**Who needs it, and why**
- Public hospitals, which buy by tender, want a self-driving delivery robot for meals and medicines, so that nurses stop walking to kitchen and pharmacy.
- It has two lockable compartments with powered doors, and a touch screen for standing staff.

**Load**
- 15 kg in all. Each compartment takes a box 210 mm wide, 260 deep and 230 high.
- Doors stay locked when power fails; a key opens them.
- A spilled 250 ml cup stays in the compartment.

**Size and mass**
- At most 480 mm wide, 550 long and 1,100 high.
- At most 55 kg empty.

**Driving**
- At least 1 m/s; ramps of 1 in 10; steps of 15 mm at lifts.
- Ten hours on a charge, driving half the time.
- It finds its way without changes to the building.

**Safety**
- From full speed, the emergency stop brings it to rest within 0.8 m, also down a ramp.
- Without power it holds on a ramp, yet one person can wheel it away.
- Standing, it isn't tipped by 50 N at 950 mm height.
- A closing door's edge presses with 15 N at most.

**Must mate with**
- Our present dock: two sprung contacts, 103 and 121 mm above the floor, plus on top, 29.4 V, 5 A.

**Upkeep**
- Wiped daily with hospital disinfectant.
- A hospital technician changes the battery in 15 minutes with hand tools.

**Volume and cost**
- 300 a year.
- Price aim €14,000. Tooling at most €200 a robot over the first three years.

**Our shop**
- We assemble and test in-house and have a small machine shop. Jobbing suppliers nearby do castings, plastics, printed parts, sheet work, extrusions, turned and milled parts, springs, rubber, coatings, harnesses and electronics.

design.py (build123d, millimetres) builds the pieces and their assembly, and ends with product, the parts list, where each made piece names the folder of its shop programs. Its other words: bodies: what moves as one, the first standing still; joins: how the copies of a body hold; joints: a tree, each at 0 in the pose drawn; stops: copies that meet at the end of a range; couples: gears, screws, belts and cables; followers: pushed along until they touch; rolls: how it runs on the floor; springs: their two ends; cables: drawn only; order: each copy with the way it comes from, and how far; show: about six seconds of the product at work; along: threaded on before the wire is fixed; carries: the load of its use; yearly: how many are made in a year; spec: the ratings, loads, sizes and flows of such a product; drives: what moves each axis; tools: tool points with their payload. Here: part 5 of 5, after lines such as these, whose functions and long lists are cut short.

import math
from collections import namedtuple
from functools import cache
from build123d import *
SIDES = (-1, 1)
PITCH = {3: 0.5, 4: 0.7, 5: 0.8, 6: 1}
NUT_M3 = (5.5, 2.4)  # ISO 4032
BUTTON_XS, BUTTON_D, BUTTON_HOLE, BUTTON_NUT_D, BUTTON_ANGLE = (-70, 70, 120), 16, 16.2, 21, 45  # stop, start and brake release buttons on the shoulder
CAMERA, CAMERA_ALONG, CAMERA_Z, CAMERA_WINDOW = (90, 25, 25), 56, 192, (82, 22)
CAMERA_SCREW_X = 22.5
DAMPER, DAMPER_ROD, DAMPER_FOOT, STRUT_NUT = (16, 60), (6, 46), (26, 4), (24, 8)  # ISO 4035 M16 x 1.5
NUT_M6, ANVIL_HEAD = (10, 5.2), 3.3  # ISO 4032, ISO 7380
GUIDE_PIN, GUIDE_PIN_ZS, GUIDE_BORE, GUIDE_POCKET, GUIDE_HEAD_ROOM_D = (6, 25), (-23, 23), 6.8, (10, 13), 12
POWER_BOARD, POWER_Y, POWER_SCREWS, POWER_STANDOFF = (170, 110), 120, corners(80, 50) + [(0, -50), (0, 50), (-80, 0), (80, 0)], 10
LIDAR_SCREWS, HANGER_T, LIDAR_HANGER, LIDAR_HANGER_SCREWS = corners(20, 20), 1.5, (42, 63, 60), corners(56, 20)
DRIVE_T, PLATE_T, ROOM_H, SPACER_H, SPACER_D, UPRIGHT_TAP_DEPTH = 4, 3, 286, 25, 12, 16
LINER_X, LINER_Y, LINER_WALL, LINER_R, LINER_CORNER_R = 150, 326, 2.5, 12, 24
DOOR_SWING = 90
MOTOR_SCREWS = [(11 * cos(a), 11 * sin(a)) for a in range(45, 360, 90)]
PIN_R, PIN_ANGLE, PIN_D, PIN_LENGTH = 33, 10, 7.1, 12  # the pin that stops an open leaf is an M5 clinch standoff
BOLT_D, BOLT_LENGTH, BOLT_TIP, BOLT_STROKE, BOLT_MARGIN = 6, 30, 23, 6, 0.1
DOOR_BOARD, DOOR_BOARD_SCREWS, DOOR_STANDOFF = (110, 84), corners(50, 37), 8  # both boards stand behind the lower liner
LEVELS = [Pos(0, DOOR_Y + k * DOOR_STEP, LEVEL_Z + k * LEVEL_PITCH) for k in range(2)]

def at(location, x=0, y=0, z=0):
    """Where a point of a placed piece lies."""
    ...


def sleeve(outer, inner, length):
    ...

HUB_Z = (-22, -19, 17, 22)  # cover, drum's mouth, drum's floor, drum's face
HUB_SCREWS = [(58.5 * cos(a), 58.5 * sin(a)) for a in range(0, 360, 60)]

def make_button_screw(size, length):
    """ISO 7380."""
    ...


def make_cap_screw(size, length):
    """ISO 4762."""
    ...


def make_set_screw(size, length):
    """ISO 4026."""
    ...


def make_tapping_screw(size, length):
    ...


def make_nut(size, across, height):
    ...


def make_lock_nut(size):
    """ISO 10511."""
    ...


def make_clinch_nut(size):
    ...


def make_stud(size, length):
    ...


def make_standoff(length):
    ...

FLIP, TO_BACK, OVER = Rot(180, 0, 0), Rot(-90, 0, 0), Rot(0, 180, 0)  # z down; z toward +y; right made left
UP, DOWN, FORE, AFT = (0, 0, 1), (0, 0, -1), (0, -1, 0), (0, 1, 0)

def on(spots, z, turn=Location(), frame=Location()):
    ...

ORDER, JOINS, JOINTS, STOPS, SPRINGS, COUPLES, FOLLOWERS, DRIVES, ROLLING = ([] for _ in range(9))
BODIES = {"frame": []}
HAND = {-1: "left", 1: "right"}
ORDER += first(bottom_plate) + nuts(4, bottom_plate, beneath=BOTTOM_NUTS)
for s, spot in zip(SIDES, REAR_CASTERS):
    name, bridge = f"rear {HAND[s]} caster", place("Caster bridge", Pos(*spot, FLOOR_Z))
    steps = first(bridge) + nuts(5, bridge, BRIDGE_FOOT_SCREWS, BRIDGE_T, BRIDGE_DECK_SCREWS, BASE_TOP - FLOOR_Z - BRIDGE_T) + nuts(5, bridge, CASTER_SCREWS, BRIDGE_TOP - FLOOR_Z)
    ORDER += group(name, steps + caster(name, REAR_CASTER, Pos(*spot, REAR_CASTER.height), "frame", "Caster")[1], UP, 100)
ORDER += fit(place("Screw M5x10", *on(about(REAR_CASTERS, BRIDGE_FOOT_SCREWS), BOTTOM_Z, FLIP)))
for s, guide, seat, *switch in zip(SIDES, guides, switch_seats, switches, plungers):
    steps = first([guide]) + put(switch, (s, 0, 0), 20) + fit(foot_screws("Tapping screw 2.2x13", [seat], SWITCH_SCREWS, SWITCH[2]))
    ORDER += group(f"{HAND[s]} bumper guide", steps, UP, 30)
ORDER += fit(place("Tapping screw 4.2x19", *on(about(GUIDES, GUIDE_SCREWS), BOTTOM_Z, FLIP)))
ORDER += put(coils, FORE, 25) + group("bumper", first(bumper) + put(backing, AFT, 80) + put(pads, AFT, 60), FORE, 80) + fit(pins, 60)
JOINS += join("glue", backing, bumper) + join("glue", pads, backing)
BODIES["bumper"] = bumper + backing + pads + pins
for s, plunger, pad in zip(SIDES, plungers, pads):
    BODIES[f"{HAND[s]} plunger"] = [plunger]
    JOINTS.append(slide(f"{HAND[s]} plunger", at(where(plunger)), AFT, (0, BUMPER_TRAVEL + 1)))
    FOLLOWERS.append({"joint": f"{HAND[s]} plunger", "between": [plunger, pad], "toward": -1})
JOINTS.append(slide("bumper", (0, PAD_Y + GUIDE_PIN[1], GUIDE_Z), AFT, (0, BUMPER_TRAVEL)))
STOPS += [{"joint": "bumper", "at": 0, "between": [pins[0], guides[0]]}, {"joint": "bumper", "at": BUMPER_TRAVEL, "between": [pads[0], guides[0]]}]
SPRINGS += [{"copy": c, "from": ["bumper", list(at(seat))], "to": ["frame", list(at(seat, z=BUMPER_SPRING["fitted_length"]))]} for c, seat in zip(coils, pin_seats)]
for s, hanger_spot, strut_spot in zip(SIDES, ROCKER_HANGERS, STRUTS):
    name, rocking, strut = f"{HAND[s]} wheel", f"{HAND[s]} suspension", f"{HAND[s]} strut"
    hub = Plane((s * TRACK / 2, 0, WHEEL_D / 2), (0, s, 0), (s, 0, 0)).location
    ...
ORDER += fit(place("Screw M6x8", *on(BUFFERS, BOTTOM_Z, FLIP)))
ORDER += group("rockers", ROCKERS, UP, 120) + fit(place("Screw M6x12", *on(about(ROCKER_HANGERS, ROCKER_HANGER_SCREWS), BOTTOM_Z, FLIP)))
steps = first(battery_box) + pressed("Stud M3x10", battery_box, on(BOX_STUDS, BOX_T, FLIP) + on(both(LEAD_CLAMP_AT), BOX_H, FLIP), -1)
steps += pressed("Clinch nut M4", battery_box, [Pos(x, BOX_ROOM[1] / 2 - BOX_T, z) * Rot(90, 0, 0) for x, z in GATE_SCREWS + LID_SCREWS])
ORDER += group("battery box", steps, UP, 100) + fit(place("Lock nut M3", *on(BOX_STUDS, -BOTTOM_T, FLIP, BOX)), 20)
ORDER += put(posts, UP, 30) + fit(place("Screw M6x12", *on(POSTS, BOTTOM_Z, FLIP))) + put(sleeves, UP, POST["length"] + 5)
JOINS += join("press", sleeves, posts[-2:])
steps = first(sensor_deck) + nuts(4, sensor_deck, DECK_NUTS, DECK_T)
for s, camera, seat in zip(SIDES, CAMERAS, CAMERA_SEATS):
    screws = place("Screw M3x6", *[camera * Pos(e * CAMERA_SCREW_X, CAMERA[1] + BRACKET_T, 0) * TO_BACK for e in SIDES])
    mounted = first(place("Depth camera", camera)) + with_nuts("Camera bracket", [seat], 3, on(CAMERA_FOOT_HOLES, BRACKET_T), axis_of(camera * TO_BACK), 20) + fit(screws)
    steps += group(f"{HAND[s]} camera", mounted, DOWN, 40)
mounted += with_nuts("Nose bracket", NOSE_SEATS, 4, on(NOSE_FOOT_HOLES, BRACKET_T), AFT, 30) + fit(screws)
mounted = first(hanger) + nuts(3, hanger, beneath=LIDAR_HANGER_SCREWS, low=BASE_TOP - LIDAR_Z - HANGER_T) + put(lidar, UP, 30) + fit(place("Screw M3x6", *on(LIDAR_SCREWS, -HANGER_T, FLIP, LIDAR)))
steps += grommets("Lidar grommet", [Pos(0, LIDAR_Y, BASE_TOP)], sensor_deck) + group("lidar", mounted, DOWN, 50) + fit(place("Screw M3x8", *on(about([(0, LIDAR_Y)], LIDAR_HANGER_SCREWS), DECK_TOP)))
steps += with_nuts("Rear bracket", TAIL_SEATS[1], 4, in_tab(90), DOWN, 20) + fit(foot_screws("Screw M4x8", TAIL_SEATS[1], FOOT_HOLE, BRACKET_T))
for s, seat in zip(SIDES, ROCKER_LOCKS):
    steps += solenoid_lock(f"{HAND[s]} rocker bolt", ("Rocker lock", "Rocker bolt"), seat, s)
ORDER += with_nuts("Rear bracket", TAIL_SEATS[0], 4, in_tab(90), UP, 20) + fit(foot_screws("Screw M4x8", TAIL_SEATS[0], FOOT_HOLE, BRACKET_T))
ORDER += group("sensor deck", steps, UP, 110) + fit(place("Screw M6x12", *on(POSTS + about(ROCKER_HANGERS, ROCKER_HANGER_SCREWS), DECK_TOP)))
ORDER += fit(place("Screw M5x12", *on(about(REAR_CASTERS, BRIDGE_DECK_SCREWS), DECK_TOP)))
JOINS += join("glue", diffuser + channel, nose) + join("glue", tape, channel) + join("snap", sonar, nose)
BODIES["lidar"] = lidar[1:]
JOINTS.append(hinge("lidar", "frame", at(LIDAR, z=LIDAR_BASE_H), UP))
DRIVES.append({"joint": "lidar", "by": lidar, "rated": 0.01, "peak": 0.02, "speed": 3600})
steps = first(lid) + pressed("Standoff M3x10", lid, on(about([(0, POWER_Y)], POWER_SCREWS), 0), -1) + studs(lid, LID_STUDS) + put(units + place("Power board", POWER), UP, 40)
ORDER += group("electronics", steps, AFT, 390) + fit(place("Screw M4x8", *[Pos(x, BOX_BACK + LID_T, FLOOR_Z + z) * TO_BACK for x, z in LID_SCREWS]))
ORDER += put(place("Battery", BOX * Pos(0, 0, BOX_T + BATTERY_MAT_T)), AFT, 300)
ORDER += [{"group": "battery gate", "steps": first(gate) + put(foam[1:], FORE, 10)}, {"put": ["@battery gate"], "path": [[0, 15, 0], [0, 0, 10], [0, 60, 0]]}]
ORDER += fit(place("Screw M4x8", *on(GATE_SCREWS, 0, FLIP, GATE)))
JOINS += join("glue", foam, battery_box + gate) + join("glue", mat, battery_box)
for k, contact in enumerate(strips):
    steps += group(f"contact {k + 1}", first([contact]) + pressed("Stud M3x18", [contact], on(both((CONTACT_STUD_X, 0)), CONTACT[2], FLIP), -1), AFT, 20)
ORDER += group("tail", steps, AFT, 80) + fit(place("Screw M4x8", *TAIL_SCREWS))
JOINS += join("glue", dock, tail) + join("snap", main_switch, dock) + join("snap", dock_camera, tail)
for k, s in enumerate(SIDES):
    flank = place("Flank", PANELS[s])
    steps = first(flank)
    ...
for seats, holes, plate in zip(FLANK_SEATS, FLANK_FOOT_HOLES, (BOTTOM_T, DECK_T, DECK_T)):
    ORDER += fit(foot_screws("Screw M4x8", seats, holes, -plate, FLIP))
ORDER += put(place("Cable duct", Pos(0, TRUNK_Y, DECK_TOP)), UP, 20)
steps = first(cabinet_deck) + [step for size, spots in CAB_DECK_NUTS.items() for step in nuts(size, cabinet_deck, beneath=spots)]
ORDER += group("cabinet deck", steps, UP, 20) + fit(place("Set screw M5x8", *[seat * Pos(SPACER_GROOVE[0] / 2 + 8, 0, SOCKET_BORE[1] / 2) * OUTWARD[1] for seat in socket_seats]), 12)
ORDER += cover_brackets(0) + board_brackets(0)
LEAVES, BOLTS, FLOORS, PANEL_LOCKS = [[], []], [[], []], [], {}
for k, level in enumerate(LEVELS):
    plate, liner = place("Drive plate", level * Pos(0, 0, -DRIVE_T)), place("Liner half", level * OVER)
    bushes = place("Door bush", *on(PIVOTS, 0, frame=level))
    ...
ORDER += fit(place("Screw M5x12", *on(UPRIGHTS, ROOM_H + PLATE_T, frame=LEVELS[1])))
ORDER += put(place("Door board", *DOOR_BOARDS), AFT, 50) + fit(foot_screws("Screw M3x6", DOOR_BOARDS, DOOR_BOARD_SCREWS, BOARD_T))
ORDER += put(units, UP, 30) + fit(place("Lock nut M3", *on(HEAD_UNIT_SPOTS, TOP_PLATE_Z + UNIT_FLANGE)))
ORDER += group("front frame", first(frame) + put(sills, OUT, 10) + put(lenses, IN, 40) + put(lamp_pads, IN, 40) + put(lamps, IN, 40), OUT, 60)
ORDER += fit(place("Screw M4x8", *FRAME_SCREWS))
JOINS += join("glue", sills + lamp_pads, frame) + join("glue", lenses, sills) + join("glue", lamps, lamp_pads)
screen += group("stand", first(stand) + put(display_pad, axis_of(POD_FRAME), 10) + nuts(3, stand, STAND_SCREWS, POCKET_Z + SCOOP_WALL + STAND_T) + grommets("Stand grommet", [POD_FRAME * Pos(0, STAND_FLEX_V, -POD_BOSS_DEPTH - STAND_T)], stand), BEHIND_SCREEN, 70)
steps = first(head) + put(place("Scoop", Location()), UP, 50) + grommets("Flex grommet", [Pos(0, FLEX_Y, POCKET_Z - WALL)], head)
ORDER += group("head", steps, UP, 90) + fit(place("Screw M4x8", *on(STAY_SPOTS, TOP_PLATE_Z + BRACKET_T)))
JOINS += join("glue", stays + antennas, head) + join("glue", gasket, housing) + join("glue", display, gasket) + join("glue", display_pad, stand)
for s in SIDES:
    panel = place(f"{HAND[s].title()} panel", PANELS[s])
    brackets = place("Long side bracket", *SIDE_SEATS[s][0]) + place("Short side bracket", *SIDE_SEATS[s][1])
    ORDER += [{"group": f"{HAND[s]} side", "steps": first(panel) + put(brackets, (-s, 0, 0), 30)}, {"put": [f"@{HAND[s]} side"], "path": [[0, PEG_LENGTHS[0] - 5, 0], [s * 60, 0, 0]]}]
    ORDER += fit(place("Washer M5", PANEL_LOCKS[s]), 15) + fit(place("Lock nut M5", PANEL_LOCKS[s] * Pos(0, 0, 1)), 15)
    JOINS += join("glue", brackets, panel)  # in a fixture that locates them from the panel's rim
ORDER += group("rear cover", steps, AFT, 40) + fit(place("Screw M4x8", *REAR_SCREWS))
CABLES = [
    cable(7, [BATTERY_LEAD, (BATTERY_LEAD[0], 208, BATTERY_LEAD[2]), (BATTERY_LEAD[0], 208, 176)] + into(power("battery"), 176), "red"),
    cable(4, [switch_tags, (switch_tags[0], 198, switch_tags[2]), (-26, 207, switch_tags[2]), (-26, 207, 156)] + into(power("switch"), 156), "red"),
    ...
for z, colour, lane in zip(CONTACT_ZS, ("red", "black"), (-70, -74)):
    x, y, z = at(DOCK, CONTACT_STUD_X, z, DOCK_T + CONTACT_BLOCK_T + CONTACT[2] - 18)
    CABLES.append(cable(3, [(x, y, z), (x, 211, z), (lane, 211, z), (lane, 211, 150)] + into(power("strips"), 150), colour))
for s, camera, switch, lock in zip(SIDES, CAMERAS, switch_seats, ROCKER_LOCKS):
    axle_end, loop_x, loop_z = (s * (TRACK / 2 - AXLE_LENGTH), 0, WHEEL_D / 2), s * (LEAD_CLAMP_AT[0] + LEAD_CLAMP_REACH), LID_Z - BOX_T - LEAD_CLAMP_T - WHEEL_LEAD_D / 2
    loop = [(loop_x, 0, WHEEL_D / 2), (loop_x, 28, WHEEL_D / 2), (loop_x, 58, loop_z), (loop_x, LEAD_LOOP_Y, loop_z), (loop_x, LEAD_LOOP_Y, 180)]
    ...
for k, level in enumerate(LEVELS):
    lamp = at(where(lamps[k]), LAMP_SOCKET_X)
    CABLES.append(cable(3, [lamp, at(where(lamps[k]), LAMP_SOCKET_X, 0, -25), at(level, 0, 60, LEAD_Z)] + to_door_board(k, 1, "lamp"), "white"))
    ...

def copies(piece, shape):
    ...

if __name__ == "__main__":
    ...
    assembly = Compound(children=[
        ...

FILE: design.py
        *copies("Screw M5x10", make_button_screw(5, 10)),  # Screw M5x10
        *copies("Screw M5x12", make_button_screw(5, 12)),  # Screw M5x12
        *copies("Screw M6x12", make_button_screw(6, 12)),  # Screw M6x12
        *copies("Cap screw M3x25", make_cap_screw(3, 25)),  # Cap screw M3x25
        *copies("Cap screw M5x20", make_cap_screw(5, 20)),  # Cap screw M5x20
        *copies("Cap screw M5x35", make_cap_screw(5, 35)),  # Cap screw M5x35
        *copies("Cap screw M5x45", make_cap_screw(5, 45)),  # Cap screw M5x45
        *copies("Set screw M3x5", make_set_screw(3, 5)),  # Set screw M3x5
        *copies("Set screw M4x10", make_set_screw(4, 10)),  # Set screw M4x10
        *copies("Set screw M5x8", make_set_screw(5, 8)),  # Set screw M5x8
        *copies("Set screw M5x12", make_set_screw(5, 12)),  # Set screw M5x12
        *copies("Set screw M5x16", make_set_screw(5, 16)),  # Set screw M5x16
        *copies("Tapping screw 2.2x13", make_tapping_screw(2.2, 13)),  # Tapping screw 2.2x13
        *copies("Tapping screw 2.9x9.5", make_tapping_screw(2.9, 9.5)),  # Tapping screw 2.9x9.5
        *copies("Tapping screw 3.5x13", make_tapping_screw(3.5, 13)),  # Tapping screw 3.5x13
        *copies("Tapping screw 4.2x19", make_tapping_screw(4.2, 19)),  # Tapping screw 4.2x19
        *copies("Clinch nut M3", make_clinch_nut(3)),  # Clinch nut M3
        *copies("Clinch nut M4", make_clinch_nut(4)),  # Clinch nut M4
        *copies("Clinch nut M5", make_clinch_nut(5)),  # Clinch nut M5
        *copies("Lock nut M3", make_lock_nut(3)),  # Lock nut M3
        *copies("Lock nut M4", make_lock_nut(4)),  # Lock nut M4
        *copies("Lock nut M5", make_lock_nut(5)),  # Lock nut M5
        *copies("Washer M5", sleeve(10, 5.3, 1)),  # Washer M5
        *copies("Stud M3x10", make_stud(3, 10)),  # Stud M3x10
        *copies("Standoff M5x12", sleeve(PIN_D, 5, PIN_LENGTH)),  # Standoff M5x12
        *copies("Nut M3", make_nut(3, *NUT_M3)),  # Nut M3
        *copies("Nut M5", make_nut(5, 8, 2.5)),  # Nut M5
        *copies("Nut M6", make_nut(6, *NUT_M6)),  # Nut M6
        *copies("Nut M16x1.5", make_nut(DAMPER[0], *STRUT_NUT)),  # Nut M16x1.5
        *copies("Nut M8x1", make_nut(8, 13, 4)),  # Nut M8x1
        *copies("Stud M3x12", make_stud(3, 12)),  # Stud M3x12
        *copies("Stud M3x18", make_stud(3, 18)),  # Stud M3x18
        *copies("Stud M4x12", make_stud(4, 12)),  # Stud M4x12
        *copies("Standoff M3x8", make_standoff(DOOR_STANDOFF)),  # Standoff M3x8
        *copies("Standoff M3x10", make_standoff(POWER_STANDOFF)),  # Standoff M3x10
    ])


def made(folder, material, finish):
    return {"folder": folder, "material": material, "finish": finish}


def bought(name, finish, grams, **more):
    return {"bought": name, "finish": finish, "grams": grams, **more}


def tapped(size, mouths, depth, pitch=None, male=False):
    """Threads that run down from each mouth's z = 0."""
    return [{"male": male, "d": size, "pitch": pitch or PITCH[size], "from": list(at(mouth)), "to": list(at(mouth, z=-depth))} for mouth in mouths]


def doors(k, degrees):
    return {leaf: degrees for leaf in LEAVES[k]}


def bolts(k, stroke):
    return {bolt: stroke for bolt in BOLTS[k]}


def rocker_bolts(stroke):
    return {f"{hand} rocker bolt": stroke for hand in HAND.values()}


BLACK, BLACK_COAT, CHAMPAGNE, ZINC = "#111111 plastic", "#151515 paint", "#c9bfae paint", "zinc steel"
HUB_MOTOR = "6.5 inch gearless hub servo motor 24 V 150 W, 4096 line encoder, spring-applied brake 24 V 5 W 4 N m"
GEARMOTOR = "28 mm planetary gear motor 24 V 7 W, 51:1, back-drivable, 0.6 N m at 60 rpm, Hall encoder, 6 mm shaft in ball bearings for 100 N radial"
SOLENOID = "solenoid bolt 24 V 5 W, 6 mm stroke, spring out, with a switch that closes when it is out and an eye for a release cable"
ROCKER_SOLENOID = "solenoid bolt 24 V 5 W, 6 mm stroke, spring out, for 1 kN across the bolt"
OIL_DAMPER = "oil damper M16 x 1.5, 10 mm stroke, 0.5 N s/mm, with a spring seat on its rod"
CASTER, LARGE_CASTER = "swivel castor 63 mm, 40 kg", "swivel castor 75 mm, 50 kg"
LIDAR_UNIT, PLUNGER_SWITCH = "360 degree lidar 5 V 2 W with its motor", "plunger switch 24 V 1 A"
BUTTON_THREAD = tapped(BUTTON_D, [Location()], 14, 1, male=True)
PAYLOAD_KG = 15

product = {
    "name": "Hospital delivery robot",
    "yearly": 300,
    "pieces": {
        "Bottom plate": made("bottom_plate", "mild steel S235", BLACK_COAT),
        "Caster bridge": made("caster_bridge", "mild steel S235", ZINC),
        "Post": made("post", "free-cutting steel 11SMnPb30", ZINC),
        "Rocker shaft": made("rocker_shaft", "stainless steel 303", "stainless steel"),
        "Wheel carrier": made("wheel_carrier", "aluminium 6061-T6", "aluminium"),
        "Clamp cap": made("clamp_cap", "mild steel S235", ZINC),
        "Caster tongue": made("caster_tongue", "mild steel S235", ZINC),
        "Rocker fin": made("rocker_fin", "mild steel S235", ZINC),
        "Rocker hanger": made("rocker_hanger", "aluminium 6061-T6", "aluminium"),
        "Strut spring": made("strut_spring", "spring steel", "blackened steel"),
        "Battery box": made("battery_box", "steel DC01", ZINC),
        "Battery gate": made("battery_gate", "steel DC01", ZINC),
        "Battery pad": made("battery_pad", "foam", "dark grey plastic"),
        "Battery mat": made("battery_mat", "PC V0", BLACK),
        "Battery lid": made("battery_lid", "aluminium 5052-H32", "aluminium"),
        "Power board": made("power_board", "FR4", "green plastic"),
        "Bumper": made("bumper", "ABS", BLACK),
        "Bumper plate": made("bumper_plate", "aluminium 5052-H32", "aluminium"),
        "Bumper pad": made("bumper_pad", "ABS", BLACK),
        "Bumper guide": made("bumper_guide", "acetal (POM)", BLACK),
        "Bumper spring": made("bumper_spring", "stainless steel 304", "stainless steel"),
        "Sensor deck": made("sensor_deck", "aluminium 5052-H32", BLACK_COAT),
        "Nose": made("nose", "ABS", BLACK),
        "Light strip": made("light_strip", "PC", "#ffe9d6 plastic"),
        "Light channel": made("light_channel", "PA12", "white plastic"),
        "Nose bracket": made("nose_bracket", "steel DC01", ZINC),
        "Camera bracket": made("camera_bracket", "steel DC01", ZINC),
        "Lidar hanger": made("lidar_hanger", "steel DC01", ZINC),
        "Tail": made("tail", "ABS", BLACK),
        "Dock plate": made("dock_plate", "PC V0", BLACK),
        "Contact block": made("contact_block", "acetal (POM)", BLACK),
        "Charging strip": made("charging_strip", "phosphor bronze", "nickel"),
        "Flank": made("flank", "ABS", CHAMPAGNE),
        "Lower flank bracket": made("lower_flank_bracket", "steel DC01", ZINC),
        "Upper flank bracket": made("upper_flank_bracket", "steel DC01", ZINC),
        "Flank stay": made("flank_stay", "steel DC01", ZINC),
        "Deck spacer": made("deck_spacer", "free-cutting steel 11SMnPb30", "blackened steel"),
        "Deck socket": made("deck_socket", "free-cutting steel 11SMnPb30", "blackened steel"),
        "Cable duct": made("cable_duct", "PA12", BLACK),
        "Cabinet deck": made("cabinet_deck", "mild steel S235", BLACK_COAT),
        "Level spacer": made("level_spacer", "aluminium 6061-T6", "aluminium"),
        "Drive plate": made("drive_plate", "aluminium 5052-H32", BLACK_COAT),
        "Shelf plate": made("shelf_plate", "aluminium 5052-H32", BLACK_COAT),
        "Top plate": made("top_plate", "aluminium 5052-H32", BLACK_COAT),
        "Upright": made("upright", "aluminium 6063-T6", "aluminium"),
        "Liner half": made("liner_half", "ABS", "#8d9094 plastic"),
        "Door stop": made("door_stop", "ABS", "#8d9094 plastic"),
        "Spill bar": made("spill_bar", "ABS", "#8d9094 plastic"),
        "Box runner": made("box_runner", "ABS", "#8d9094 plastic"),
        "Door seal": made("door_seal", "foam", "black rubber"),
        "Door jamb": made("door_jamb", "ABS", BLACK),
        "Mouth gasket": made("mouth_gasket", "foam", "black rubber"),
        "Leaf skin": made("leaf_skin", "PC", "#141414 plastic"),
        "Leaf pan": made("leaf_pan", "aluminium 5052-H32", BLACK_COAT),
        "Leaf back": made("leaf_back", "ABS", "#8d9094 plastic"),
        "Leaf heel": made("leaf_heel", "ABS", BLACK),
        "Leaf shaft": made("leaf_shaft", "stainless steel 303", "stainless steel"),
        "Motor mount": made("motor_mount", "mild steel S235", ZINC),
        "Door cam": made("door_cam", "steel C45", ZINC),
        "Leaf spring": made("leaf_spring", "stainless steel 304", "stainless steel"),
        "Lock block": made("lock_block", "aluminium 6061-T6", "aluminium"),
        "Large pulley": made("large_pulley", "aluminium 6061-T6", "aluminium"),
        "Small pulley": made("small_pulley", "aluminium 6061-T6", "aluminium"),
        "Door board": made("door_board", "FR4", "green plastic"),
        "Board bracket": made("board_bracket", "steel DC01", ZINC),
        "Front frame": made("front_frame", "ABS", BLACK),
        "Lower sill": made("lower_sill", "aluminium 5052-H32", "aluminium"),
        "Upper sill": made("upper_sill", "aluminium 5052-H32", "aluminium"),
        "Sill lens": made("sill_lens", "acrylic", "#ffe9d6 plastic"),
        "Lamp pad": made("lamp_pad", "foam", "dark grey plastic"),
        "Lamp board": made("lamp_board", "FR4", "green plastic"),
        "Lower frame bracket": made("lower_frame_bracket", "steel DC01", ZINC),
        "Upper frame bracket": made("upper_frame_bracket", "steel DC01", ZINC),
        "Rear bracket": made("rear_bracket", "steel DC01", ZINC),
        "Head cover": made("head_cover", "ABS", BLACK),
        "Scoop": made("scoop", "ABS", CHAMPAGNE),
        "Screen housing": made("screen_housing", "ABS", BLACK),
        "Display gasket": made("display_gasket", "foam", "black rubber"),
        "Display pad": made("display_pad", "foam", "dark grey plastic"),
        "Screen stand": made("screen_stand", "steel DC01", "blackened steel"),
        "Head stay": made("head_stay", "steel DC01", ZINC),
        "Left panel": made("left_panel", "ABS", CHAMPAGNE),
        "Right panel": made("right_panel", "ABS", CHAMPAGNE),
        "Long side bracket": made("long_side_bracket", "steel DC01", ZINC),
        "Short side bracket": made("short_side_bracket", "steel DC01", ZINC),
        "Rear cover": made("rear_cover", "ABS", BLACK),
        "Hub stator": bought(HUB_MOTOR, "copper", 1150),
        "Hub encoder": bought(HUB_MOTOR, "green plastic", 15),
        "Hub brake": bought(HUB_MOTOR, "blackened steel", 290),
        "Brake disc": bought(HUB_MOTOR, "steel", 50),
        "Hub bearing inner ring": bought(HUB_MOTOR, "steel", 10),
        "Hub bearing outer ring": bought(HUB_MOTOR, "steel", 20),
        "Hub drum": bought(HUB_MOTOR, "aluminium", 1000, threads=tapped(4, on(HUB_SCREWS, HUB_Z[1], FLIP), 8)),
        "Hub cover": bought(HUB_MOTOR, "aluminium", 110),
        "Hub screw": bought(HUB_MOTOR, "steel", 1),
        "Tyre": bought(HUB_MOTOR, "black rubber", 480, material="rubber"),
        "Rocker bush": bought("PTFE-lined steel flanged bush 16 x 18 x 12", "steel", 7, material="steel"),
        "Rocker buffer": bought("rubber buffer 20 x 25, rounded, M6 female", "black rubber", 16, material="rubber", threads=tapped(6, [FLIP], 6)),
        "Rocker washer": bought("mudguard washer 6.4 x 25 x 1.5", ZINC, 5, material="steel"),
        "Damper": bought(OIL_DAMPER, "blackened steel", 65, threads=tapped(6, [Location()], 10) + tapped(DAMPER[0], [Location()], DAMPER[1], 1.5, male=True)),
        "Damper rod": bought(OIL_DAMPER, "steel", 32),
        "Rocker lock": bought(ROCKER_SOLENOID, "steel", 36),
        "Rocker bolt": bought(ROCKER_SOLENOID, "steel", 7),
        "Post sleeve": bought("rubber hose 13 x 18, cut to length", "black rubber", 8, material="rubber"),
        "Caster plate": bought(CASTER, ZINC, 85),
        "Caster fork": bought(CASTER, ZINC, 65),
        "Caster wheel": bought(CASTER, "dark grey plastic", 85, material="TPU"),
        "Front caster plate": bought(LARGE_CASTER, ZINC, 85),
        "Front caster fork": bought(LARGE_CASTER, ZINC, 85),
        "Front caster wheel": bought(LARGE_CASTER, "dark grey plastic", 110, material="TPU"),
        "Battery": bought("lithium-ion battery 7S8P 25.2 V 25 Ah with protection board and thermistor", "#2468c8 plastic", 3000),
        "Reserve battery": bought("NiMH battery 21.6 V 0.4 Ah with resettable fuse, in a flanged case", "dark grey plastic", 175),
        "Motor driver": bought("two-channel hub servo driver 24 V 2 x 15 A, CAN, quick-stop input, two high-side brake outputs", "dark grey paint", 450),
        "Navigation computer": bought("fanless navigation computer 12 V 15 W with inertial sensor, CAN, RS-485, a 12 V PWM output and four analogue inputs", "aluminium", 380),
        "Lidar base": bought(LIDAR_UNIT, BLACK, 110, threads=tapped(3, on(LIDAR_SCREWS, 0, FLIP), 6)),
        "Lidar head": bought(LIDAR_UNIT, BLACK, 80),
        "Depth camera": bought("depth camera 5 V 2 W, USB", "#0c0c10 plastic", 75, threads=tapped(3, [Pos(s * CAMERA_SCREW_X, CAMERA[1]) * TO_BACK for s in SIDES], 6)),
        "Range sensor": bought("ultrasonic range sensor 5 V, 14 mm snap-in", "#303030 plastic", 6),
        "Dock camera": bought("docking camera with infrared lamp 5 V 1 W, USB, 14 mm snap-in", "#0c0c10 plastic", 8),
        "LED tape": bought("side-bending LED tape 6 mm, 12 V 3 W, warm white", "white plastic", 5, material="TPU", flexible=True),
        "Bumper switch": bought(PLUNGER_SWITCH, BLACK, 4),
        "Bumper plunger": bought(PLUNGER_SWITCH, "red plastic", 1),
        "Main switch": {"bought": "SWITCH rocker"},
        "Charge socket": {"bought": "JACK 5.5x2.1"},
        "Door bush": bought("flanged polymer bush 10 x 12 x 5", "#d9cf9a plastic", 0.5, material="PA6"),
        "Gearmotor": bought(GEARMOTOR, "steel", 190, threads=tapped(3, on(MOTOR_SCREWS, 0, FLIP), 6)),
        "Gearmotor shaft": bought(GEARMOTOR, "steel", 7),
        "Door belt": bought("endless elastic flat belt 8 x 1, 305 long, 42 N at 5% stretch", "black rubber", 3, material="rubber"),
        "Spring anchor": bought("grooved anchor post for tension springs 6 x 10, M4", "blackened steel", 2, material="steel", threads=tapped(4, [Pos(0, 0, DRIVE_T - 0.5)], DRIVE_T - 0.5, male=True)),
        "Door lock": bought(SOLENOID, "steel", 36),
        "Lock bolt": bought(SOLENOID, "steel", 7),
        "Trunk grommet": bought("oval cable grommet 52 x 16", "black rubber", 2, material="rubber"),
        "Flex grommet": bought("slit sealing cable grommet 30 x 12 for a 3 mm lead", "black rubber", 2, material="rubber"),
        "Lidar grommet": bought("cable grommet 79 x 4", "black rubber", 4, material="rubber"),
        "Stand grommet": bought("cable grommet 22 x 1.5", "black rubber", 0.6, material="rubber"),
        "Lead grommet": bought("cable grommet 13 x 4", "black rubber", 0.5, material="rubber"),
        "Lead clamp": bought("nylon P-clip cable clamp for 6 mm", "white plastic", 0.6, material="PA6"),
        "Liner seal": bought("EPDM H-section seal for 2.5 mm sheet, cut to length", "#8d9094 plastic", 16, material="rubber EPDM"),
        "Head computer": bought("fanless Android computer 12 V 10 W", "aluminium", 260),
        "Radio": bought("5G and Wi-Fi radio 5 V 3 W, USB", "dark grey paint", 110),
        "Antenna": bought("adhesive film antenna", BLACK, 2),
        "Speaker": bought("box speaker 4 ohm 3 W", BLACK, 40),
        "Display": bought("8 inch touch display 5 V 3 W", "#d8dce6 plastic", 190, material="glass"),
        "Stop button": bought("emergency stop button 16 mm, two NC contacts, 24 V 3 A", "red plastic", 25, threads=BUTTON_THREAD),
        "Start button": bought("push button 16 mm, 24 V 2 A", "stainless steel", 15, threads=BUTTON_THREAD),
        "Release button": bought("momentary push button 16 mm, 24 V 2 A", "#e8b400 plastic", 15, threads=BUTTON_THREAD),
        "Release lock": bought("emergency release key lock 16 mm with two pull cables", "chrome", 45, threads=BUTTON_THREAD),
        "Button nut": bought("panel nut M16 x 1", BLACK, 1, threads=tapped(BUTTON_D, [FLIP], 4, 1)),
        "Slot nut": bought("T-slot nut M5 for a 6 mm slot", ZINC, 2, material="steel", threads=tapped(5, [Pos(0, 0, -0.5)], 4.5)),
        "Shoulder screw": bought("ISO 7379 shoulder screw 6 x 25, M5", "blackened steel", 9, material="steel", threads=tapped(5, [Pos(0, 0, -GUIDE_PIN[1])], 9.5, male=True)),
        "Lid pin": bought("DIN 923 shoulder screw M5, shoulder 7 x 3", ZINC, 4, material="steel", threads=tapped(5, [Location()], 7, male=True)),
        "Screw M3x6": {"bought": "ISO7380 M3x6", "finish": "blackened steel"},
        "Screw M3x8": {"bought": "ISO7380 M3x8", "finish": "blackened steel"},
        "Screw M4x8": {"bought": "ISO7380 M4x8", "finish": "blackened steel"},
        "Screw M4x10": {"bought": "ISO7380 M4x10", "finish": "blackened steel"},
        "Screw M4x20": {"bought": "ISO7380 M4x20", "finish": "blackened steel"},
        "Screw M6x8": {"bought": "ISO7380 M6x8", "finish": "blackened steel"},
        "Screw M6x16": {"bought": "ISO7380 M6x16", "finish": "blackened steel"},
        "Screw M6x20": {"bought": "ISO7380 M6x20", "finish": "blackened steel"},
        "Screw M5x10": {"bought": "ISO7380 M5x10", "finish": "blackened steel"},
        "Screw M5x12": {"bought": "ISO7380 M5x12", "finish": "blackened steel"},
        "Screw M6x12": {"bought": "ISO7380 M6x12", "finish": "blackened steel"},
        "Cap screw M3x25": {"bought": "ISO4762 M3x25"},
        "Cap screw M5x20": {"bought": "ISO4762 M5x20"},
        "Cap screw M5x35": {"bought": "ISO4762 M5x35"},
        "Cap screw M5x45": {"bought": "ISO4762 M5x45"},
        "Set screw M3x5": {"bought": "ISO4026 M3x5"},
        "Set screw M4x10": {"bought": "ISO4026 M4x10"},
        "Set screw M5x8": {"bought": "ISO4026 M5x8"},
        "Set screw M5x12": {"bought": "ISO4026 M5x12"},
        "Set screw M5x16": {"bought": "ISO4026 M5x16"},
        "Tapping screw 2.2x13": {"bought": "TAPPING 2.2x13"},
        "Tapping screw 2.9x9.5": {"bought": "TAPPING 2.9x9.5"},
        "Tapping screw 3.5x13": {"bought": "TAPPING 3.5x13"},
        "Tapping screw 4.2x19": {"bought": "TAPPING 4.2x19"},
        "Clinch nut M3": {"bought": "CLINCH M3"},
        "Clinch nut M4": {"bought": "CLINCH M4"},
        "Clinch nut M5": {"bought": "CLINCH M5"},
        "Lock nut M3": {"bought": "ISO10511 M3"},
        "Lock nut M4": {"bought": "ISO10511 M4"},
        "Lock nut M5": {"bought": "ISO7040 M5"},
        "Washer M5": {"bought": "ISO7089 M5"},
        "Stud M3x10": {"bought": "STUD M3x10"},
        "Standoff M5x12": {"bought": "STANDOFF M5x12"},
        "Nut M3": {"bought": "ISO4032 M3"},
        "Nut M5": {"bought": "ISO4035 M5"},
        "Nut M6": {"bought": "ISO4032 M6"},
        "Nut M16x1.5": {"bought": "ISO4035 M16x1.5"},
        "Nut M8x1": {"bought": "ISO4035 M8x1"},
        "Stud M3x12": {"bought": "STUD M3x12"},
        "Stud M3x18": {"bought": "STUD M3x18"},
        "Stud M4x12": {"bought": "STUD M4x12"},
        "Standoff M3x8": {"bought": "STANDOFF M3x8"},
        "Standoff M3x10": {"bought": "STANDOFF M3x10"},
    },
    "bodies": BODIES,
    "joins": JOINS,
    "joints": JOINTS,
    "stops": STOPS,
    "springs": SPRINGS,
    "couples": COUPLES,
    "followers": FOLLOWERS,
    "drives": DRIVES,
    "rolls": {"along": list(FORE), "wheels": ROLLING},
    "tools": [{"on": floor, "at": list(at(level, 0, LINER_Y / 2, LINER_WALL)), "payload_kg": PAYLOAD_KG / 2} for floor, level in zip(FLOORS, LEVELS)],
    "carries": [{"on": [floor], "newtons": 10 * PAYLOAD_KG} for floor in FLOORS],

    # Battery, 25.2 V 27 A at most, on an XT60 plug, minus at its bevelled end. Charging strips and cord socket, 29.4 V 5 A each, feed it through a MOSFET ideal diode each, a second one in common and a 7.5 A fuse.
    #   Each MOSFET loses 0.1 W, and neither inlet goes live from the battery if one of them fails. The socket's break contact is both relays' coil return: with a plug in, the wheels are dead and braked.
    # Switched rail, 25.2 V 2 A, behind a 5 A fuse of its own and the main switch: the stop relays' coils, both converters, and 10 mA at most to keep the reserve battery full.
    # Drive rail, 25.2 V 23 A at the motors' peak, behind a 30 A fuse and a 35 A relay: hub motor driver (thick red lead, from an XT60 socket that the battery's lead doesn't fit); each hub motor with Halls, thermistor, encoder and brake on its own lead through the axle.
    #   A second relay closes first and charges the driver through a resistor; a diode leads braking current back to the battery.
    # Brakes, 0.2 A each (white leads): diodes on the power board feed each from the driver's output or from the release button, and a branch of the wheel's plug takes it on.
    #   The button is fed ahead of main switch and stop button, by the battery or by the reserve battery (red lead, an hour's worth). While it is held, a stopped or dead robot is wheeled away by hand.
    # Door rail, 25.2 V 1.9 A, behind the second relay and a 3 A fuse, with RS-485 (grey bus): lower door board, then upper, whose second bus socket stays free. Jumpers give the upper its address and the bus its end.
    #   Each board has two motor bridges (red leads) with the motors' encoders (grey), two locks with their bolt switches (blue) and its sill lamp (white). The locks spring shut without power; the black cables are their key release.
    #   The rail also feeds both rocker locks (blue), 0.2 A each to draw and 1 W to hold, through a transistor that the navigation computer pulses. They spring out when the stop button is hit or the power fails.
    # Base rail, 12 V 1.8 A: navigation computer (with RS-485), whose ports feed lidar, cameras, dock camera, range sensor and bumper switches. CAN (grey) reaches the driver.
    #   Its analogue inputs (grey) read the battery, the strips (docked or not), the drive rail (a welded relay bars the next start) and the socket's contact (cord in or not).
    # Head rail, 12 V 1.8 A: LED tape, and the head computer (red trunk lead), whose ports feed display, speakers, radio and start button. Ethernet (blue) joins the computers.
    # Stop button (yellow leads), stop category 1: one contact makes the driver brake with the motors at 1.2 m/s2, 0.6 m from full speed on the level or 0.27 m from 0.8 m/s down 1 in 10, and then drop torque and brakes.
    #   The other cuts doors and rocker locks at once, and the drive rail 1 to 2 s later, when the capacitor on its relay's coil is spent. The computers stay on, and the brakes' springs hold the wheels.
    "cables": CABLES,
    "order": ORDER,
    "show": [
        {"light": True, "move": rocker_bolts(BOLT_STROKE), "seconds": 0.2},  # drawn as for a sill; on a plain floor they stay out
        {"move": {"roll": 500, "lidar": 1440}, "seconds": 2},
        {"move": rocker_bolts(0) | bolts(1, BOLT_STROKE) | bolts(0, BOLT_STROKE), "seconds": 0.2},
        {"move": doors(1, DOOR_SWING), "seconds": 1.6},
        {"move": doors(1, 0) | doors(0, DOOR_SWING), "seconds": 1.6},
        {"move": doors(0, 0), "seconds": 1.6},
        {"move": bolts(1, 0) | bolts(0, 0), "seconds": 0.2},
    ],
    "spec": {"size": [430, 480, 1000], "grams": 45000, "volts": 25.2, "run_hours": 10},
}
